Car workshops and home mechanics need a tool to remove spin-on oil filters that have seized or can't be reached with a cap wrench. The product is a pair of locking filter pliers. The user sets them to the filter, squeezes until they lock round it, and then turns the filter with the handles. They must stay clamped when the hand lets go, and must release with one hand. The filter is a thin-walled steel can that will be scrapped, so dents don't matter.

The pliers work in narrow gaps beside the engine, among hot oil (up to 120 °C) and brake cleaner, and lie in damp toolboxes. They have to fit any diameter in their range, because filters come in many sizes.

The maker is a hand-tool factory. Its grinder removes at most 0.5 mm a side, and its presses don't bend sheet to an inside radius under 1.5 times the thickness.

| Target or limit | Value |
|---|---|
| Filter diameters, seated on more than the jaw tips | 60 to 100 mm |
| Clamping force on the can | 1 kN |
| Squeeze needed for that force | 300 N at most |
| Finger force to release at that clamping force | 100 N at most |
| Length at any setting | 300 mm at most |
| Thickness across the tool | 20 mm at most |
| Mass | 450 g at most |
| Volume | 100,000 a year |
| Factory cost | €7 at most |

The designer's answer:

## What 1 kN on the can asks of the mechanism

The worst place for the load is the front teeth. Over 60 to 100 mm cans, the 1 kN there acts up to about 69 mm off the main pivot, a moment of 69 N·m. With about 100 mm of jaw ahead of the pivot, the length limit leaves 200 mm of handle. Plain pliers would then need 69 / 0.2 = 345 N, which is over the limit, and would let go with the hand.

An over-centre toggle solves both problems. Its gain climbs as its pivots line up, and once past the line it holds itself.

| Choice | Taken | Alternative, and why it loses |
|---|---|---|
| Clamping | Over-centre toggle | Plain pliers: 345 N at full length, and no lock |
| Size setting | Screw behind the toggle | Stepped pivot: each millimetre of setting changes the can by about 2.4 mm, so 4 mm steps would skip nearly 10 mm |
| Handles | Sheet channels | Solid bar: 13 × 16 × 130 mm weighs about 210 g, nearly half the mass limit, and still needs a slot for the toggle |
| Jaws | Forgings | 10 mm plate: 1.4 mm a side must come off to enter the handle, against the grinder's 0.5 mm |
| Release | Lever between the handles | Pulling the handles apart, which takes a second hand |

## Three pivots and one loose end

Taking the main pivot as origin, the moving handle meets the jaw at (-2.7, -26) and the link at (19.3, -15.4). The link's head is centred at (70, 5.3). The middle pivot lies 1.0 mm past the line between the outer two.

The toggle pushes the jaw with an arm of 23 to 26 mm. At 100 mm cans that means 1,000 × 69 / 25 = 2.8 kN, about the highest in the range. The screw takes 2.6 kN of it and the handle's back most of the rest. The main pivot sees up to 3.5 kN.

The head isn't pinned. It bears on the screw's tip and slides along the fixed handle, so one screw sets every size. A spring keeps it against the tip. The head is 7 mm wide over a 5.2 mm slot, which retains it without another piece, as the €7 aim favours. The 4.5 mm arm passes through the slot.

## Jaws that reach round a can

Each jaw has two groups of four teeth at 3.8 mm pitch, with a relief between, so that a can seats behind the tips as well as on them. The jaws are 10 mm thick at the teeth and thin down to enter the 7.4 mm handle channels.

The narrowest place is the moving jaw's neck, about 6.9 × 7.2 mm. There, 1 kN at the front teeth gives 6 × 44,000 / (6.9 × 7.2²) = 740 MPa, and the rounded edges add a little. This calls for alloy steel, hardened to about 46 HRC.

The fixed jaw's tang arches over the main pivot and takes two rivets 22 mm apart. With the load nearly square to the jaw, the front one carries 1,000 × 107 / 22 = 4.9 kN. The tang is 7.2 mm thick and the moving jaw 6.9 mm, so setting the tang's rivets can't pinch the moving jaw.

## Stopping the toggle, and tripping it

The lock needs a stop just past centre, and the release needs something to push the toggle back. One lever does both. Its nose lies between a hump on the link and the floor of the moving handle. The stop load is small: 2,800 × 1.04 / 32 = 91 N.

The nose is a cam. It first lifts 12 mm ahead of its pivot, with the finger 42 mm behind, a gain of 3.5. It then rolls out to its tip, 28 mm ahead, for travel.

## Holding a screw in folded sheet

The fixed handle's edges curl in behind the jaws and close to a round socket with an 8.8 mm bore. A thread cut straight into it would be broken by the seam, so an 8.5 mm long bush is brazed in and tapped M7 × 1. The screw has 29 mm of travel, from jaws touching to the link's head stopping in the handle's neck.

## Pieces, steels and processes

| Piece | Material | Process and what it asks of the shape |
|---|---|---|
| Jaws | 42CrMo4 | Drop forged, drilled, broached, hardened, ground: 5° draft, rounded edges, 0.2 to 0.25 mm a side to grind |
| Fixed handle | 16MnCr5, 2 mm | Pressed and pierced, closed round the bush while soft, brazed, then case hardened |
| Moving handle | C45, 2 mm | Pressed, pierced, hardened: 3 mm inside radius, exactly 1.5 times the sheet |
| Release lever | C45, 1.2 mm | Pressed, pierced, hardened: 2 mm inside radius |
| Toggle link | C45, 7 mm | Blanked, arm coined to 4.5 mm, drilled, shaved, hardened: 45° steps |
| Adjusting screw | 23MnB4 | Extruded and upset, thread and knurl rolled, hardened |
| Threaded bush | C10C | Cold formed, tapped after brazing |
| Spring | Spring steel, 0.9 mm wire | Coiled with end loops |
| Five large rivets | 23MnB4 | Cold headed, left soft for setting |
| Lever rivet | C10C | Cold headed |

Everything is nickel plated against damp, and there is no rubber or plastic for oil or brake cleaner to attack. No catalogue parts are needed; the spring and rivets are made to size.

The spring has 31 coils of 5.3 mm mean diameter: 81,500 × 0.9⁴ / (8 × 5.3³ × 31) = 1.45 N/mm. On small cans it is stretched 18 mm and pulls about 27 N, plus its initial tension.

The three pivot rivets have a shoulder that stands on the far wall, so setting them leaves the joints free.

## Putting it together

1. Close, braze, tap, harden and plate the fixed handle with its bush.
2. Insert the fixed jaw's tang and set its two rivets.
3. Rivet the release lever, then the link, into the moving handle.
4. Feed the link's head into the open part of the fixed handle and slide it back behind the lips.
5. Hook the spring into the loose moving jaw, feed both in from the front, and hang the spring on the handle's tongue.
6. Draw the jaw into line and set the last two pivots.
7. Run in the screw and oil the joints.

## Check against the brief

| Target | Verdict |
|---|---|
| 60 to 100 mm cans | Met: seats 53 to 109 mm |
| 1 kN clamping force | To be tested; the moving jaw's neck is the highest stress found in the load path |
| Squeeze of 300 N at most | To be tested; estimated within 270 N |
| Stays clamped | Met by geometry: 1.0 mm past centre, against a stop |
| Release within 100 N | To be tested; estimated at 44 N with well-oiled joints and 86 N at a friction of 0.24, but about 145 N with dry ones, which would miss. Brake cleaner washes the oil out, so before release the lever must put the finger 65 mm behind its pivot, with the same swing: 145 × 42 / 65 = 94 N dry. The moving handle must grow with it, both add weight, and the lever must be tried with dry joints. The model still has the shorter lever and moving handle |
| Length 300 mm | Met: 230 mm, a little more with the longer release lever, and 257 mm with the screw at its widest working setting |
| Thickness 20 mm | Met: 11.4 + 2 × 2 = 15.4 mm over the rivet heads |
| Mass 450 g | To be weighed; estimated at 370 g before the release lever and moving handle are lengthened |
| Hot oil, cleaner, damp | To be tested; all steel, nickel plated |
| Grinding and bending limits | Met: 0.25 mm a side at most, and 1.5 times the sheet or more |
| 100,000 a year | Processes suit it; the coining needs a die trial |
| €7 | Not costed, which must be done before tooling is ordered; pressed handles, a one-piece link and the absence of a separate head retainer serve it |

These weak spots remain:

- Cans of 110 to 115 mm are held by the front teeth only.
- On the largest cans the jaw opens by just 6°, and the spring barely lifts the parts' weight, so the hand may have to start the opening. One-handed release isn't shown there: the spring must be made stronger, and the opening tried with one hand.
- Nothing stops the screw from being wound right out.
- The fixed jaw's front rivet hole is centred only 1.3 diameters from the tang's edge, because the handle's back is so close, and the rear one 1.0 from the lower edge. Clamping presses both rivets away from these edges, but the bending stress across the front hole has still to be worked out.
- The coin takes 36% of the link's thickness, which is deep and wants annealed strip.
- The sideways pull that unscrews the filter adds to the clamping loads, and needs its own test. The 740 MPa at the moving jaw's neck leaves it out, so the stress under both loads must be worked out first, and the neck deepened if it is too high.

design.py (build123d, millimetres) builds the pieces and their assembly, and ends with product, the parts list, where each made piece names the folder of its shop programs. Its other words: bodies: what moves as one, the first standing still; joins: how the copies of a body hold; joints: a tree, each at 0 in the pose drawn; after: joints that move first; holds_by: the pair that keeps a setting, or hand, or load; stops: copies that meet at the end of a range; loops: pins that close a linkage; followers: pushed along until they touch; springs: their two ends; order: each copy with the way it comes from, and how far; show: about six seconds of the product at work; stands: false if it is held, hung or bolted down; set: formed after fitting; comes_out: pulls right out; yearly: how many are made in a year; spec: the ratings, loads, sizes and flows of such a product; turn: leaves its place by turning.

FILE: design.py
"""Locking oil filter pliers: two forged jaws, an over-centre toggle, an adjusting screw and a release lever."""
from functools import cache
from math import cos, dist, radians, sin

from build123d import *


def polar(centre, radius, angle):
    return centre[0] + radius * cos(radians(angle)), centre[1] + radius * sin(radians(angle))


# Linkage, as locked. The main pivot is the origin of the flat pieces, and their middle plane is z = 0.
PIVOT_A = (0, 0)  # moving jaw in the fixed handle
PIVOT_B = (-2.7, -26)  # moving handle on the moving jaw
PIVOT_C = (19.3, -15.4)  # link in the moving handle, 1 past the line from B to D
PIVOT_D = (70, 5.3)  # centre of the link's head
PIVOT_E = (63.2, -18)  # release lever in the moving handle
JAW_RIVETS = [(-9.5, 10.5), (12.3, 6.8)]
HOLE_D, LEVER_HOLE_D, RIVET_PLAY = 5, 3, 0.1
RIVET = (HOLE_D - RIVET_PLAY, 7.6, 2)  # shank, head diameter, head height
TAIL_HOLE_D = 4.3  # a pivot's shoulder stands on the far wall round this hole, so that setting it can't pinch the joint
PIVOT_TAIL_D = TAIL_HOLE_D - RIVET_PLAY
LEVER_RIVET = (LEVER_HOLE_D - RIVET_PLAY, 5, 1.4)

# Jaws, as forged and sized. In an outline, (x, y, r) is a corner with its radius and (x, y) a point on the arc between two corners.
JAW_T, JAW_TIP_T, JAW_RAMP, JAW_DRAFT, JAW_EDGE_R = 6.9, 10, 3.5, 5, 1
PANEL_L, PANEL_W, PANEL_DEPTH, PANEL_DRAFT = 16, 6, 0.6, 30
TANG_T = 7.2  # the tang is sized 0.2 under its channel and over the moving jaw, which its rivets then can't pinch
LOBE_R, ARCH_R = 4.8, 5.5  # the moving jaw's lobe, and the tang's arch over it
TANG_START, TANG_END = -20, 18  # the length that is sized
TANG = [(-19.7, 15.8, 2), (-13, 17.3, 10), (TANG_END, 14.6, 4), (TANG_END, 1.8, 4), (7.5, 1.8, 1.5), (0, ARCH_R), (-5.7, 2, 2)]
# The tang's back is bevelled to rise into the channel's round back, which leaves 4 of steel over the front rivet's hole
BEVEL, BEVEL_L, BEVEL_W, BEVEL_DEPTH, BEVEL_DRAFT = Location((3, 16.9), -5), 51, 11, 4, 50
LOBE = [(-LOBE_R, 0.5, 1.5), (0, LOBE_R), (LOBE_R, -1, 5)]
FIXED_JAW = [(-99, -20.5, 2), (-102, -11.5, 8), (-85, 5.2), (-62, 15.2, 60), (-42, 18.2), (-22.5, 18.5, 4), *TANG,
             (-15.5, 0.4, 4), (-41, 7.1), (-60.3, 8.5, 3.5), (-62.5, 1.8, 1.5), (-79.5, -2.3, 8), (-93.3, -20, 1.5)]
MOVING_JAW = [(-80.5, -44.7, 1.5), (-64, -45.5, 20), (-49.3, -42, 2), (-42.8, -45.7, 5), (-31, -37.8), (-23, -27.5, 20),
              (-17.8, -14.5), (-16, -0.85, 1.5), *LOBE, (4, -8, 10), (4.5, -14.5, 4), (2.3, -19.5, 6), (4, -31, 6), (-5, -33, 10),
              (-15, -40, 40), (-46, -53.4), (-78.5, -57.7, 4), (-83.8, -49.5, 4)]
FIXED_RAMP, MOVING_RAMP = Location((-55, 12), 12), Location((-37, -46), 14)
FIXED_PANEL, MOVING_PANEL = Location((-33.7, 12.9), 4), Location((-18, -34.5), 22)
SPRING_HOLE, SPRING_HOLE_D = (1, -13.4), 3
WEB_T, WEB_W, WEB_ANGLE, WEB_DRAFT = 2.6, 9, 20, 15

# Teeth. Each group has the place of its first crest, and its direction.
TEETH, TOOTH_PITCH, TOOTH_DEPTH = 4, 3.8, 1.9
ROOT_R = 0.6  # roots rounded against quench cracks
FIXED_TEETH = [((-95, -18.3), 52), ((-74.7, 0.3), 16)]
MOVING_TEETH = [((-80.2, -46.5), -2), ((-60.7, -46.4), 13)]
FIXED_RELIEF = [(-88.5, -5, 1), (-78.3, 2.2, 1.5)]
MOVING_RELIEF = [(-66.5, -48.8, 1), (-62.7, -48.3, 1)]
# The broach runs out on the last tooth's flank, and leaves the forged fillet of the neck whole.
FIXED_RUN_OUT = [(-59.8, 7.1, 0), (-55, 5, 0), (-55, -35, 0), (-103, -35, 0), (-103, -19.4, 0)]
MOVING_RUN_OUT = [(-43, -44.9, 0), (-43, -15, 0), (-85, -15, 0), (-85, -51, 0)]

# Fixed handle. A row of a trough is x, lower y, upper y and width.
SHEET, HANDLE_W, BARREL_W, BARREL_BACK, BARREL_BOTTOM, CROWN = 2, 11.4, 13, 15.2, -2.4, 0.4
LIP_X, LIP_Y, SLOT_W, SEAM_W = 66, -0.8, 5.2, 0.1
NECK_X, NECK_D, SOCKET_X, SOCKET_END, SOCKET_D, SOCKET_CHAMFER, SCREW_Y = 97.3, 12.8, 104, 112.5, 12.4, 0.8, 6.5
FIXED_TROUGH = [(-22, -20, 20.2, HANDLE_W), (0, -20, 19, HANDLE_W), (20, -16, 16.9, HANDLE_W), (32, -12, 15.9, 11.8),
                (52, -9, 15.4, BARREL_W), (60, -6, 15.3, BARREL_W),
                *[(x, BARREL_BOTTOM, BARREL_BACK, BARREL_W) for x in (LIP_X, NECK_X)],
                (SOCKET_X, SCREW_Y - NECK_D / 2, SCREW_Y + NECK_D / 2, NECK_D)]
FIXED_SIDE = [(-18.8, 25, 0), (-19.5, 14.5, 10), (-18.2, 6), (-14.5, -1.8, 10), (-7.5, -6.8), (2, -7.3, 15), (36, 1.2, 50),
              (52, 1.8), (LIP_X + 1, LIP_Y, 5), (SOCKET_END, LIP_Y, 0), (SOCKET_END, 25, 0)]
TONGUE_X, TONGUE_Y, TONGUE_L, TONGUE_W, TONGUE_ANGLE = 46, 14.5, 10, 2.6, -50  # the spring's anchor
DENT_AT, DENT_L, DENT_W, IMPRINT = (93.5, 3.5), 4, 2, 0.25  # marks of the closing die
SOCKET_BORE = NECK_D - 2 * SHEET
BUSH_D, BUSH_L = SOCKET_BORE - 0.1, SOCKET_END - SOCKET_X  # threaded bush with its brazing gap

# Moving handle
MOVING_CORNER_R = 5
MOVING_END, TAIL_L, EAR_R = 108.5, 7, 5.9
MOVING_BACK = [(-11, -37.5, 0), (4.9, -37.5, 5), (7.1, -30.9, 5), (33.3, -22, 60), (82, -30.6, 150), (104, -32.9, 20), (112, -31.2, 0),
               (112, 0, 0), (-11, 0, 0)]  # ahead of the floor it falls away, and leaves the ears flat
EAR = [(*polar(PIVOT_B, EAR_R, -66), 0), polar(PIVOT_B, EAR_R, 205), (*polar(PIVOT_B, EAR_R, 116), 0)]
MOVING_SIDE = [*EAR, (18, -9.2, 20), (50, -12.3, 50), (63, -13, 18), (84, -27, 30), (112, -30.3, 0), (112, -40, 0),
               (10.5, -40, 0), (6.5, -28.2, 1.5)]

# Release lever. Its nose lies between the link's hump and the handle's floor, and stops the toggle. The nose is a cam:
# it first lifts the hump at its crest, near the pivot, for force, and then rolls out to its tip, for travel.
LEVER_SHEET, LEVER_W, PADDLE_W, LEVER_END = 1.2, 6.8, 12, 110
CAM_X, CAM_Y, CAM_R, NOSE_FLOOR = 51.3, -16.7, 42, -21.75
CAM_TIP, CAM_MID, CAM_END = (polar((CAM_X, CAM_Y - CAM_R), CAM_R, angle) for angle in (112, 100, 87))
LEVER_TROUGH = [(33, NOSE_FLOOR, 0, LEVER_W), (42, NOSE_FLOOR, 0, LEVER_W), (63, -22.8, 0, LEVER_W), (78, -22.7, 0, LEVER_W),
                (99, -19.9, 0, PADDLE_W), (104, -19.1, 0, PADDLE_W), (112, -17, 0, PADDLE_W)]
LEVER_SIDE = [(CAM_TIP[0], -30, 0), (*CAM_TIP, 0.5), CAM_MID, (*CAM_END, 3), (61, -12.4, 8), (77, -17.6, 30), (101, -15.3, 40),
              (112, -15.3, 0), (112, -30, 0)]

# Toggle link. Its arm is coined thin to pass the slot. Eye and hump keep the plate's thickness and fill the moving handle,
# and so does the head, which the lips hold in. The head is round about D: its top is crowned to slide in the handle's back,
# and its rear bears on the screw's tip.
LINK_T, LINK_PLATE, HUMP_Y = 4.5, 7, CAM_Y + 0.08
HEAD_TOP_R, HEAD_REAR_R, HEAD_LOW_R, HEAD_CROWN_R, HEAD_LAND = 7.8, 5, 3.8, 4.3, 1.6
HEAD = [(*polar(PIVOT_D, HEAD_TOP_R, 108), 2.5), polar(PIVOT_D, HEAD_TOP_R, 90), (*polar(PIVOT_D, HEAD_TOP_R, 64), 2),
        (*polar(PIVOT_D, HEAD_REAR_R, 14), 0), polar(PIVOT_D, HEAD_REAR_R, 0), (*polar(PIVOT_D, HEAD_REAR_R, -42), 2.5),
        (*polar(PIVOT_D, HEAD_LOW_R, -120), 5)]
HUMP = [(CAM_X + 1.3, -6.8, 10), (CAM_X + 1.3, HUMP_Y, 1), (31, HUMP_Y, 10)]
TOE = [(20, -21.8, 10), (9.5, -17.4, 2.5), (15.2, -11.5, 8)]  # meets the handle's floor when fully open
LINK = [*TOE, (36.5, -3.1, 3), (40.5, -3.3, 3), (44, -0.6, 5), (62.5, 6.6, 10), *HEAD, *HUMP]
COINED = [(5, -9.8, 0), (22, -9.8, 5), (36, -12.5, 5), (67, -12.5, 0), (69.5, 1, 2), (66, 4, 2), (66, 20, 0), (5, 20, 0)]

# Adjusting screw, ISO metric thread M7 x 1
SCREW_D, SCREW_PITCH, KNOB_X, KNOB_D, KNOB_L, KNOB_R = 7, 1, 121.3, 13.4, 7.5, 1
KNURLS, KNURL_ANGLE, KNURL_DEPTH = 28, 30, 0.35
TIP_D, TIP_L, THREAD_RUN_OUT = 5.6, 2, 1.5
SCREW_L = KNOB_X - PIVOT_D[0] - HEAD_REAR_R

# Extension spring, wound close
SPRING_D, SPRING_WIRE, SPRING_COILS = 6.2, 0.9, 31
SPRING_LOOP_D = SPRING_D - SPRING_WIRE
SPRING_FRONT, SPRING_REAR = (1.6, -13.1), (53.5, 10.1)
SPRING_L, SPRING_FREE = dist(SPRING_FRONT, SPRING_REAR), SPRING_COILS * SPRING_WIRE + 2 * SPRING_LOOP_D

MID = HANDLE_W / 2 + RIVET[2]
THROUGH = 100
UPRIGHT = (Align.CENTER, Align.CENTER, Align.MIN)


def outline(points):
    """A face bounded by lines and arcs, with its corners rounded."""
    with BuildSketch() as shape:
        with BuildLine():
            run = [points[0][:2]]
            for point in points[1:] + points[:1]:
                run.append(point[:2])
                if len(point) == 3:
                    (Line if len(run) == 2 else ThreePointArc)(*run)
                    run = run[-1:]
        make_face()
        for x, y, r in (p for p in points if len(p) == 3 and p[2]):
            fillet(shape.vertices().sort_by_distance((x, y, 0))[0], r)
    face = shape.face()
    return face if face.normal_at().Z > 0 else -face


@cache
def forging(fixed, stock=0):
    """A jaw as it leaves the trimming die: thick at the toothed end, with a sunk panel and any stock on each side behind it."""
    shape, ramp, panel = (FIXED_JAW, FIXED_RAMP, FIXED_PANEL) if fixed else (MOVING_JAW, MOVING_RAMP, MOVING_PANEL)
    sized = TANG_T if fixed else JAW_T
    thick = sized + 2 * stock
    foot = JAW_RAMP * (JAW_TIP_T - thick) / (JAW_TIP_T - sized)
    sunk = PANEL_DEPTH if fixed else PANEL_DEPTH + stock  # the moving jaw is ground across its panel
    with BuildPart() as jaw:
        extrude(outline(shape), JAW_TIP_T / 2)
        draft(jaw.faces().filter_by(lambda f: abs(f.normal_at().Z) < 0.1), Plane.XY, JAW_DRAFT)
        with BuildSketch(Plane(ramp * Location(Plane.XZ))):
            Polygon((0, JAW_TIP_T / 2), (foot, thick / 2), (THROUGH, thick / 2), (THROUGH, JAW_TIP_T), (0, JAW_TIP_T), align=None)
        extrude(amount=THROUGH, both=True, mode=Mode.SUBTRACT)
        top = [e for f in jaw.faces() if f.normal_at().Z > 0.5 for e in f.edges()]
        fillet([e for e in top if top.count(e) == 1], JAW_EDGE_R)
        with BuildSketch(Plane.XY.offset(thick / 2)), Locations(panel):
            SlotOverall(PANEL_L, PANEL_W)
        extrude(amount=-sunk, taper=PANEL_DRAFT, mode=Mode.SUBTRACT)
        if fixed:  # bevel along the tang's back
            with BuildSketch(Plane.XY.offset(JAW_TIP_T / 2)), Locations(BEVEL):
                SlotOverall(BEVEL_L, BEVEL_W)
            extrude(amount=-BEVEL_DEPTH, taper=BEVEL_DRAFT, mode=Mode.SUBTRACT)
        else:  # thin web for the spring's hook
            with BuildSketch(Plane.XY.offset(thick / 2)), Locations(SPRING_HOLE):
                SlotCenterPoint(polar((0, 0), WEB_W / 2, WEB_ANGLE), (0, 0), WEB_W)
            extrude(amount=(WEB_T - thick) / 2, taper=WEB_DRAFT, mode=Mode.SUBTRACT)
        mirror(about=Plane.XY)
    return jaw.part


def tooth_gaps(fixed):
    """What is cut from a forging to leave two groups of teeth with a relief between them."""
    groups, relief, run_out, side = ((FIXED_TEETH, FIXED_RELIEF, FIXED_RUN_OUT, 90) if fixed else
                                     (MOVING_TEETH, MOVING_RELIEF, MOVING_RUN_OUT, -90))
    front, rear = ([(*polar(polar(first, k * TOOTH_PITCH / 2, angle), k % 2 * TOOTH_DEPTH, angle + side), k % 2 * ROOT_R)
                    for k in range(2 * TEETH - 1)] for first, angle in groups)
    return outline(front + relief + rear + run_out)


def make_fixed_jaw():
    with BuildPart() as jaw:
        add(forging(fixed=True))
        extrude(tooth_gaps(fixed=True), JAW_TIP_T, both=True, mode=Mode.SUBTRACT)
        with Locations(*JAW_RIVETS):
            Hole(HOLE_D / 2)
    return jaw.part


def make_moving_jaw():
    with BuildPart() as jaw:
        add(forging(fixed=False))
        extrude(tooth_gaps(fixed=False), JAW_TIP_T, both=True, mode=Mode.SUBTRACT)
        with Locations(PIVOT_A, PIVOT_B):
            Hole(HOLE_D / 2)
        with Locations(SPRING_HOLE):
            Hole(SPRING_HOLE_D / 2)
    return jaw.part


def eased(rows, step=3):
    """Rows at close steps, on smooth curves through the given ones that never overshoot them."""
    rates = [[(v - u) / (b[0] - a[0]) for u, v in zip(a, b)] for a, b in zip(rows, rows[1:])]
    inner = [[2 * p * q / (p + q) if p * q > 0 else 0 for p, q in zip(a, b)] for a, b in zip(rates, rates[1:])]
    slopes = [rates[0], *inner, rates[-1]]
    for a, b, start, end in zip(rows, rows[1:], slopes, slopes[1:]):
        span = b[0] - a[0]
        count = int(span // step) + 1
        for t in (k / count for k in range(count)):
            yield [u + (v - u) * t * t * (3 - 2 * t) + span * t * (1 - t) * (p * (1 - t) - q * t) for u, v, p, q in zip(a, b, start, end)]
    yield rows[-1]


def trough(rows, wall=0):
    """A round-backed body along x; with a wall, the room inside it."""
    with BuildPart() as body:
        for x, low, high, width in eased(rows):
            with BuildSketch(Plane.YZ.offset(x)), Locations(((low + high) / 2, 0)):
                RectangleRounded(high - low - 2 * wall, width - 2 * wall, (width - CROWN) / 2 - wall)
        loft()
    return body.part


def pivot_holes(*places):
    """What is pierced for pivot rivets: the shank's hole in the near wall, and the tail's in the far one."""
    with BuildPart() as holes, Locations(*places):
        Cylinder(HOLE_D / 2, HANDLE_W, align=UPRIGHT)
        Cylinder(TAIL_HOLE_D / 2, 2 * HANDLE_W)
    return holes.part


def make_fixed_handle():
    back_view = Plane.XZ.offset(-SCREW_Y)
    with BuildPart() as handle:
        add(trough(FIXED_TROUGH))
        add(trough(FIXED_TROUGH, SHEET), mode=Mode.SUBTRACT)
        extrude(outline(FIXED_SIDE), BARREL_W, both=True, mode=Mode.INTERSECT)
        with Locations(*JAW_RIVETS):
            Hole(HOLE_D / 2)
        add(pivot_holes(PIVOT_A), mode=Mode.SUBTRACT)
        # socket, with the closing die's imprint on its lower half
        with BuildSketch(Plane.YZ.offset(SOCKET_X)), Locations((SCREW_Y, 0)):
            Circle(SOCKET_D / 2)
            Rectangle(THROUGH, THROUGH, align=(Align.MAX, Align.CENTER), mode=Mode.SUBTRACT)
            Circle(SOCKET_D / 2 - IMPRINT)
            Circle(SOCKET_BORE / 2, mode=Mode.SUBTRACT)
        extrude(amount=BUSH_L)
        with BuildSketch(), Locations((SOCKET_END, SCREW_Y + SOCKET_D / 2)):
            RegularPolygon(SOCKET_CHAMFER, 4)
        revolve(axis=Axis((0, SCREW_Y, 0), (1, 0, 0)), mode=Mode.SUBTRACT)
        # slot between the lips, which closes to the socket's seam
        edge = [(TONGUE_X, SLOT_W / 2), (NECK_X + 1, SLOT_W / 2), (SOCKET_X - 1, SEAM_W / 2), (SOCKET_END, SEAM_W / 2)]
        with BuildSketch(back_view):
            Polygon(*[(x, -z) for x, z in edge], *edge[::-1], align=None)
        extrude(amount=BARREL_W, mode=Mode.SUBTRACT)
        # a dent in each side
        with BuildSketch(*[Plane.XY.offset(side * BARREL_W / 2) for side in (1, -1)]), Locations(DENT_AT):
            SlotOverall(DENT_L, DENT_W)
        extrude(amount=IMPRINT, both=True, mode=Mode.SUBTRACT)
        # tongue for the spring, lanced from the back and bent in
        with BuildSketch(back_view), Locations((TONGUE_X, 0)):
            Rectangle(TONGUE_L, TONGUE_W + SEAM_W, align=(Align.MIN, Align.CENTER))
        extrude(amount=-BARREL_W, mode=Mode.SUBTRACT)
        knee = (TONGUE_X + SHEET, TONGUE_Y)
        with BuildSketch():
            with BuildLine():
                FilletPolyline((TONGUE_X - SHEET, TONGUE_Y), knee, polar(knee, TONGUE_L - SHEET, TONGUE_ANGLE), radius=2 * SHEET)
            trace(line_width=SHEET)
        extrude(amount=TONGUE_W / 2, both=True)
    return handle.part


def make_threaded_bush():
    with BuildPart() as bush:
        Cylinder(BUSH_D / 2, BUSH_L, align=UPRIGHT)
        Hole(SCREW_D / 2)
    return bush.part


def moving_trough(wall=0):
    """The arched body of the moving handle; with a wall, the room inside it."""
    with BuildPart() as body:
        with BuildSketch():
            add(outline(MOVING_BACK))
            if wall:
                offset(amount=-wall, kind=Kind.INTERSECTION)
        extrude(amount=HANDLE_W / 2 - wall, both=True)
        arch = body.faces().filter_by(Plane.XY).edges().filter_by(lambda e: e.bounding_box().max.Y < PIVOT_C[1])
        fillet(arch, MOVING_CORNER_R - wall)
    return body.part


def tail_plan(end, width):
    """A channel with a round tail, seen from its back."""
    with BuildSketch(Plane.XZ) as plan, Locations((end - TAIL_L, 0)):
        Ellipse(TAIL_L, (width + CROWN) / 2)
        Rectangle(2 * end, width + CROWN, align=(Align.MAX, Align.CENTER))
    return plan.sketch


def make_moving_handle():
    with BuildPart() as handle:
        add(moving_trough())
        add(moving_trough(SHEET), mode=Mode.SUBTRACT)
        extrude(outline(MOVING_SIDE), HANDLE_W, both=True, mode=Mode.INTERSECT)
        extrude(tail_plan(MOVING_END, HANDLE_W), THROUGH, mode=Mode.INTERSECT)
        add(pivot_holes(PIVOT_B, PIVOT_C), mode=Mode.SUBTRACT)
        with Locations(PIVOT_E):
            Hole(LEVER_HOLE_D / 2)
    return handle.part


def make_release_lever():
    with BuildPart() as lever:
        add(trough(LEVER_TROUGH))
        add(trough(LEVER_TROUGH, LEVER_SHEET), mode=Mode.SUBTRACT)
        extrude(outline(LEVER_SIDE), PADDLE_W, both=True, mode=Mode.INTERSECT)
        extrude(tail_plan(LEVER_END, PADDLE_W), THROUGH, mode=Mode.INTERSECT)
        with Locations(PIVOT_E):
            Hole(LEVER_HOLE_D / 2)
    return lever.part


def coined_plate(shape):
    """The link's plate after the coining blow, cut to a shape."""
    with BuildPart() as plate:
        extrude(shape, LINK_PLATE / 2)
        with BuildSketch(Plane.XY.offset(LINK_PLATE / 2)):
            add(outline(COINED))
        extrude(amount=(LINK_T - LINK_PLATE) / 2, taper=45, mode=Mode.SUBTRACT)
        # crown of the head
        with BuildSketch(Plane((*PIVOT_D, 0), x_dir=(1, 1, 0), z_dir=(1, -1, 0))), Locations((HEAD_TOP_R - HEAD_CROWN_R, 0)):
            with Locations((0, HEAD_LAND / 2)):
                Rectangle(2 * HEAD_CROWN_R, LINK_PLATE, align=Align.MIN)
            Circle(HEAD_CROWN_R, mode=Mode.SUBTRACT)
        revolve(axis=Axis((*PIVOT_D, 0), (0, 0, 1)), revolution_arc=100, mode=Mode.SUBTRACT)
        mirror(about=Plane.XY)
    return plate.part


def make_toggle_link():
    with BuildPart() as link:
        add(coined_plate(outline(LINK)))
        with Locations(PIVOT_C):
            Hole(HOLE_D / 2)
    return link.part


def screw_shank(d):
    """Half outline of the plain tip and the threaded length, below z = 0."""
    start = TIP_L - SCREW_L
    return [(0, -SCREW_L, 0), (TIP_D / 2, -SCREW_L, 0.3), (TIP_D / 2, start, 0), (d / 2, start + (d - TIP_D) / 2, 0), (d / 2, 0, 0.3)]


def screw_profile(d):
    return outline([*screw_shank(d), (KNOB_D / 2, 0, KNOB_R), (KNOB_D / 2, KNOB_L, KNOB_R), (0, KNOB_L, 0)])


def make_adjusting_screw():
    with BuildPart() as screw:
        with BuildSketch(Plane.XZ):
            add(screw_profile(SCREW_D))
        revolve()
        for hand in (1, -1):  # diamond knurl
            with Locations((0, 0, KNOB_L / 2)), PolarLocations(KNOB_D / 2, KNURLS, start_angle=90 * hand / KNURLS):
                Box(KNURL_DEPTH * 2 ** 0.5, KNURL_DEPTH * 2 ** 0.5, 2 * KNOB_L, rotation=(hand * KNURL_ANGLE, 0, 45), mode=Mode.SUBTRACT)
    return screw.part

def make_spring():
    with BuildPart() as spring:
        with Locations((0, 0, SPRING_L / 2)):
            Cylinder(SPRING_D / 2, SPRING_L - 2 * SPRING_LOOP_D + 1.5 * SPRING_WIRE)
            Hole(SPRING_D / 2 - SPRING_WIRE)
        with Locations((0, 0, SPRING_LOOP_D / 2), (0, 0, SPRING_L - SPRING_LOOP_D / 2)):
            Torus(SPRING_LOOP_D / 2, SPRING_WIRE / 2, rotation=(90, 0, 0))
        Box(THROUGH, THROUGH, SPRING_L, align=UPRIGHT, mode=Mode.INTERSECT)
    return spring.part


def rivet_head(size):
    """Half outline of a domed head, from its seat to the axis."""
    _, head, height = size
    seat, top, dome = HANDLE_W / 2, HANDLE_W / 2 + height, 0.75 * height
    radius = (head ** 2 / 4 + dome ** 2) / (2 * dome)
    return [(head / 2, seat, 0), (head / 2, top - dome, 0.5), polar((0, top - radius), radius, 70), (0, top, 0)]


def rivet_shank(size, tail_d=None):
    """Half outline of the shank, from the far seat to the near one; a pivot's is stepped inside the far wall."""
    r, seat = size[0] / 2, HANDLE_W / 2
    tail = [(tail_d / 2, -seat, 0), (tail_d / 2, SHEET - seat, 0), (r, SHEET - seat, 0)] if tail_d else [(r, -seat, 0)]
    return [*tail, (r, seat, 0)]


def make_rivet(size=RIVET, tail_d=None):
    head = rivet_head(size)
    far_head = [(x, -z, *r) for x, z, *r in head[::-1]]
    with BuildPart() as rivet:
        with BuildSketch(Plane.XZ):
            add(outline([*far_head, *rivet_shank(size, tail_d), *head]))
        revolve()
    return rivet.part


def make_pivot_rivet():
    return make_rivet(RIVET, PIVOT_TAIL_D)


def make_lever_rivet():
    return make_rivet(LEVER_RIVET)


def at(point):
    return [*point, MID]


if __name__ == "__main__":
    lying, rivet, pivot = Location(at(PIVOT_A)), make_rivet(), make_pivot_rivet()
    along_spring = Plane(at(SPRING_FRONT), x_dir=(0, 0, 1), z_dir=Vector(SPRING_REAR) - Vector(SPRING_FRONT))
    assembly = Compound(children=[
        lying * make_fixed_handle(),  # Fixed handle-1
        lying * make_fixed_jaw(),  # Fixed jaw-1
        lying * make_moving_jaw(),  # Moving jaw-1
        lying * make_moving_handle(),  # Moving handle-1
        lying * make_release_lever(),  # Release lever-1
        lying * make_toggle_link(),  # Toggle link-1
        Location(at((SOCKET_X, SCREW_Y)), (0, 90, 0)) * make_threaded_bush(),  # Threaded bush-1
        Location(at((KNOB_X, SCREW_Y)), (0, 90, 0)) * make_adjusting_screw(),  # Adjusting screw-1
        Location(along_spring) * make_spring(),  # Spring-1
        *[Location(at(place)) * rivet for place in JAW_RIVETS],  # Rivet
        *[Location(at(place)) * pivot for place in (PIVOT_A, PIVOT_B, PIVOT_C)],  # Pivot rivet
        Location(at(PIVOT_E)) * make_lever_rivet(),  # Lever rivet-1
    ])

# Travels. Screwed in, the jaws meet at their roots. They seat cans from 53 mm at 0.6 to 109 mm at 24, and hold one of 115 mm
# by their front teeth at 26. At WIDEST the link stops in the handle's neck; beyond that the screw winds right out.
SCREW_IN, WIDEST, SCREW_OUT, TURN = -2, 27.1, SOCKET_END - KNOB_X + SCREW_L, 360 / SCREW_PITCH
TOGGLE_OPEN, TOGGLE_TRIPPED, LEVER_PRESSED = -61.6, -14.3, -15.2
GRIP = 1000  # newtons on the can
X, Y, Z = [1, 0, 0], [0, 1, 0], [0, 0, 1]
M7 = {"d": SCREW_D, "pitch": SCREW_PITCH}

product = {
    "name": "Locking oil filter pliers",
    "yearly": 100000,
    "pieces": {
        "Fixed jaw": {"folder": "fixed_jaw", "material": "alloy steel 42CrMo4", "finish": "nickel"},
        "Moving jaw": {"folder": "moving_jaw", "material": "alloy steel 42CrMo4", "finish": "nickel"},
        # set: its socket is closed round the bush, on the press and before brazing and hardening
        "Fixed handle": {"folder": "fixed_handle", "material": "case-hardening steel 16MnCr5", "finish": "nickel", "set": True},
        "Threaded bush": {"folder": "threaded_bush", "material": "cold-heading steel C10C", "finish": "nickel",
                          "threads": [{"male": False, **M7, "from": [0, 0, 0], "to": [0, 0, BUSH_L]}]},
        "Moving handle": {"folder": "moving_handle", "material": "steel C45", "finish": "nickel"},
        "Release lever": {"folder": "release_lever", "material": "steel C45", "finish": "nickel"},
        "Toggle link": {"folder": "toggle_link", "material": "steel C45", "finish": "nickel"},
        "Adjusting screw": {"folder": "adjusting_screw", "material": "bolt steel 23MnB4", "finish": "nickel",
                            "threads": [{"male": True, **M7, "from": [0, 0, TIP_L - SCREW_L], "to": [0, 0, -THREAD_RUN_OUT]}]},
        "Spring": {"folder": "spring", "material": "spring steel", "finish": "nickel"},
        "Rivet": {"folder": "rivet", "material": "bolt steel 23MnB4", "finish": "nickel", "set": True},
        "Pivot rivet": {"folder": "pivot_rivet", "material": "bolt steel 23MnB4", "finish": "nickel", "set": True},
        "Lever rivet": {"folder": "lever_rivet", "material": "cold-heading steel C10C", "finish": "nickel", "set": True},
    },
    "bodies": {
        "frame": ["Fixed handle-1", "Threaded bush-1", "Fixed jaw-1", "Rivet-1", "Rivet-2", "Pivot rivet-1"],
        "jaw": ["Moving jaw-1"],
        "handle": ["Moving handle-1", "Pivot rivet-2", "Pivot rivet-3", "Lever rivet-1"],
        "link": ["Toggle link-1"],
        "lever": ["Release lever-1"],
        "screw": ["Adjusting screw-1"],
    },
    "joins": [
        ["Threaded bush-1", "Fixed handle-1", "braze"],  # copper furnace braze, which also closes the socket's seam
        # Rivet-1 and Rivet-2 are pressed until they fill their holes, though drawn with their blanks' play
        *[[name, "Fixed handle-1", "stake"] for name in ("Rivet-1", "Rivet-2", "Pivot rivet-1")],
        *[[name, "Moving handle-1", "stake"] for name in ("Pivot rivet-2", "Pivot rivet-3", "Lever rivet-1")],
    ],
    "joints": [
        # the screw turns with the handles open too; its range is that with them shut
        {"name": "adjust", "type": "screw", "on": "frame", "moves": "screw", "at": at((SOCKET_X, SCREW_Y)), "axis": X,
         "pitch": SCREW_PITCH, "range": [SCREW_IN * TURN, SCREW_OUT * TURN], "comes_out": True, "after": {"toggle": 0}},
        {"name": "jaw", "type": "hinge", "on": "frame", "moves": "jaw", "at": at(PIVOT_A), "axis": Z},
        # the link's head has no pivot: it rocks and slides on the handle's back, kept in by the lips
        {"name": "seat", "type": "turn-slide", "on": "frame", "moves": "link", "at": at(PIVOT_D), "axis": X, "about": Z,
         "range": {"slide": [SCREW_IN, WIDEST], "turn": [-10, 22]}},
        # with the screw over 14 out, the jaw's back meets the handle's floor sooner, at -34 on the largest can
        {"name": "toggle", "type": "hinge", "on": "link", "moves": "handle", "at": at(PIVOT_C), "axis": Z, "range": [TOGGLE_OPEN, 0]},
        # the toggle doesn't move first: the lever's nose pushes it that far, back over centre
        {"name": "release", "type": "hinge", "on": "handle", "moves": "lever", "at": at(PIVOT_E), "axis": Z,
         "range": [LEVER_PRESSED, 0], "after": {"toggle": TOGGLE_TRIPPED}, "holds_by": "hand"},
    ],
    "loops": [{"between": ["jaw", "handle"], "at": at(PIVOT_B), "axis": Z}],
    "followers": [{"joint": "seat.slide", "between": ["Toggle link-1", "Adjusting screw-1", "Fixed handle-1"], "toward": 1, "runs_on": 3}],
    "stops": [
        {"joint": "toggle", "at": 0, "between": ["Toggle link-1", "Release lever-1"]},
        {"joint": "toggle", "at": TOGGLE_OPEN, "between": ["Toggle link-1", "Moving handle-1"]},
        {"joint": "release", "at": 0, "between": ["Release lever-1", "Moving handle-1"]},
        {"joint": "release", "at": LEVER_PRESSED, "between": ["Release lever-1", "Moving handle-1"]},
        {"joint": "adjust", "at": SCREW_IN * TURN, "between": ["Moving jaw-1", "Fixed jaw-1"]},
        {"joint": "seat.slide", "at": WIDEST, "between": ["Toggle link-1", "Fixed handle-1"]},
    ],
    "springs": [{"copy": "Spring-1", "from": ["jaw", at(SPRING_FRONT)], "to": ["frame", at(SPRING_REAR)]}],
    "order": [
        {"group": "fixed handle", "steps": [{"put": ["Fixed handle-1"]}, {"put": ["Threaded bush-1"], "from": X, "travel": 15}]},
        {"put": ["@fixed handle"]},
        {"put": ["Fixed jaw-1"], "from": [-1, -0.3, 0], "travel": 50},
        {"put": ["Rivet-1", "Rivet-2"], "from": Z, "travel": 20},
        {"group": "toggle", "steps": [
            {"put": ["Moving handle-1"]},
            {"put": ["Release lever-1"], "from": Y, "travel": 20},
            {"put": ["Lever rivet-1"], "from": Z, "travel": 20},
            {"put": ["Toggle link-1"], "from": Y, "travel": 20},
            {"put": ["Pivot rivet-3"], "from": Z, "travel": 20}]},
        {"put": ["@toggle"], "path": [[-9, 0, 0], [-4, -4.3, 0], [0, -30, 0]]},
        # the spring is hooked into the loose jaw, goes in ahead of it, and is hung on the tongue before the jaw is drawn into line
        {"group": "sprung jaw", "steps": [{"put": ["Moving jaw-1"]}, {"put": ["Spring-1"], "from": [1, 0.45, 0], "travel": 10}]},
        {"put": ["@sprung jaw"], "path": [[-1.5, -1.5, 0], [-70, -30, 0]]},
        {"put": ["Pivot rivet-1", "Pivot rivet-2"], "from": Z, "travel": 20},
        {"put": ["Adjusting screw-1"], "from": X, "travel": 40},
    ],
    "show": [
        {"move": {"adjust": 8 * TURN, "toggle": 0}, "seconds": 1.6},
        {"move": {"release": LEVER_PRESSED, "toggle": TOGGLE_TRIPPED}, "seconds": 0.7},
        {"move": {"release": 0, "toggle": TOGGLE_OPEN}, "seconds": 0.9},
        {"move": {"toggle": 0}, "seconds": 1.4},
        {"move": {"adjust": 0, "toggle": 0}, "seconds": 1.6},
    ],
    "stands": False,
    "spec": {
        "size": [230, None, None],
        "work": [{"drive": "toggle", "by": "hand", "out": "jaw", "travel": 19}, {"drive": "adjust", "by": "finger", "out": "jaw", "travel": 56}],
        "loads": [{"joint": "toggle", "newtons": 270}, {"joint": "release", "newtons": 100},
                  {"on": "Fixed jaw-1", "newtons": GRIP, "way": [-0.5, 1, 0], "at": at(FIXED_TEETH[0][0])},
                  {"on": "Moving jaw-1", "newtons": GRIP, "way": [-0.3, -1, 0], "at": at(MOVING_TEETH[0][0])}],
    },
}
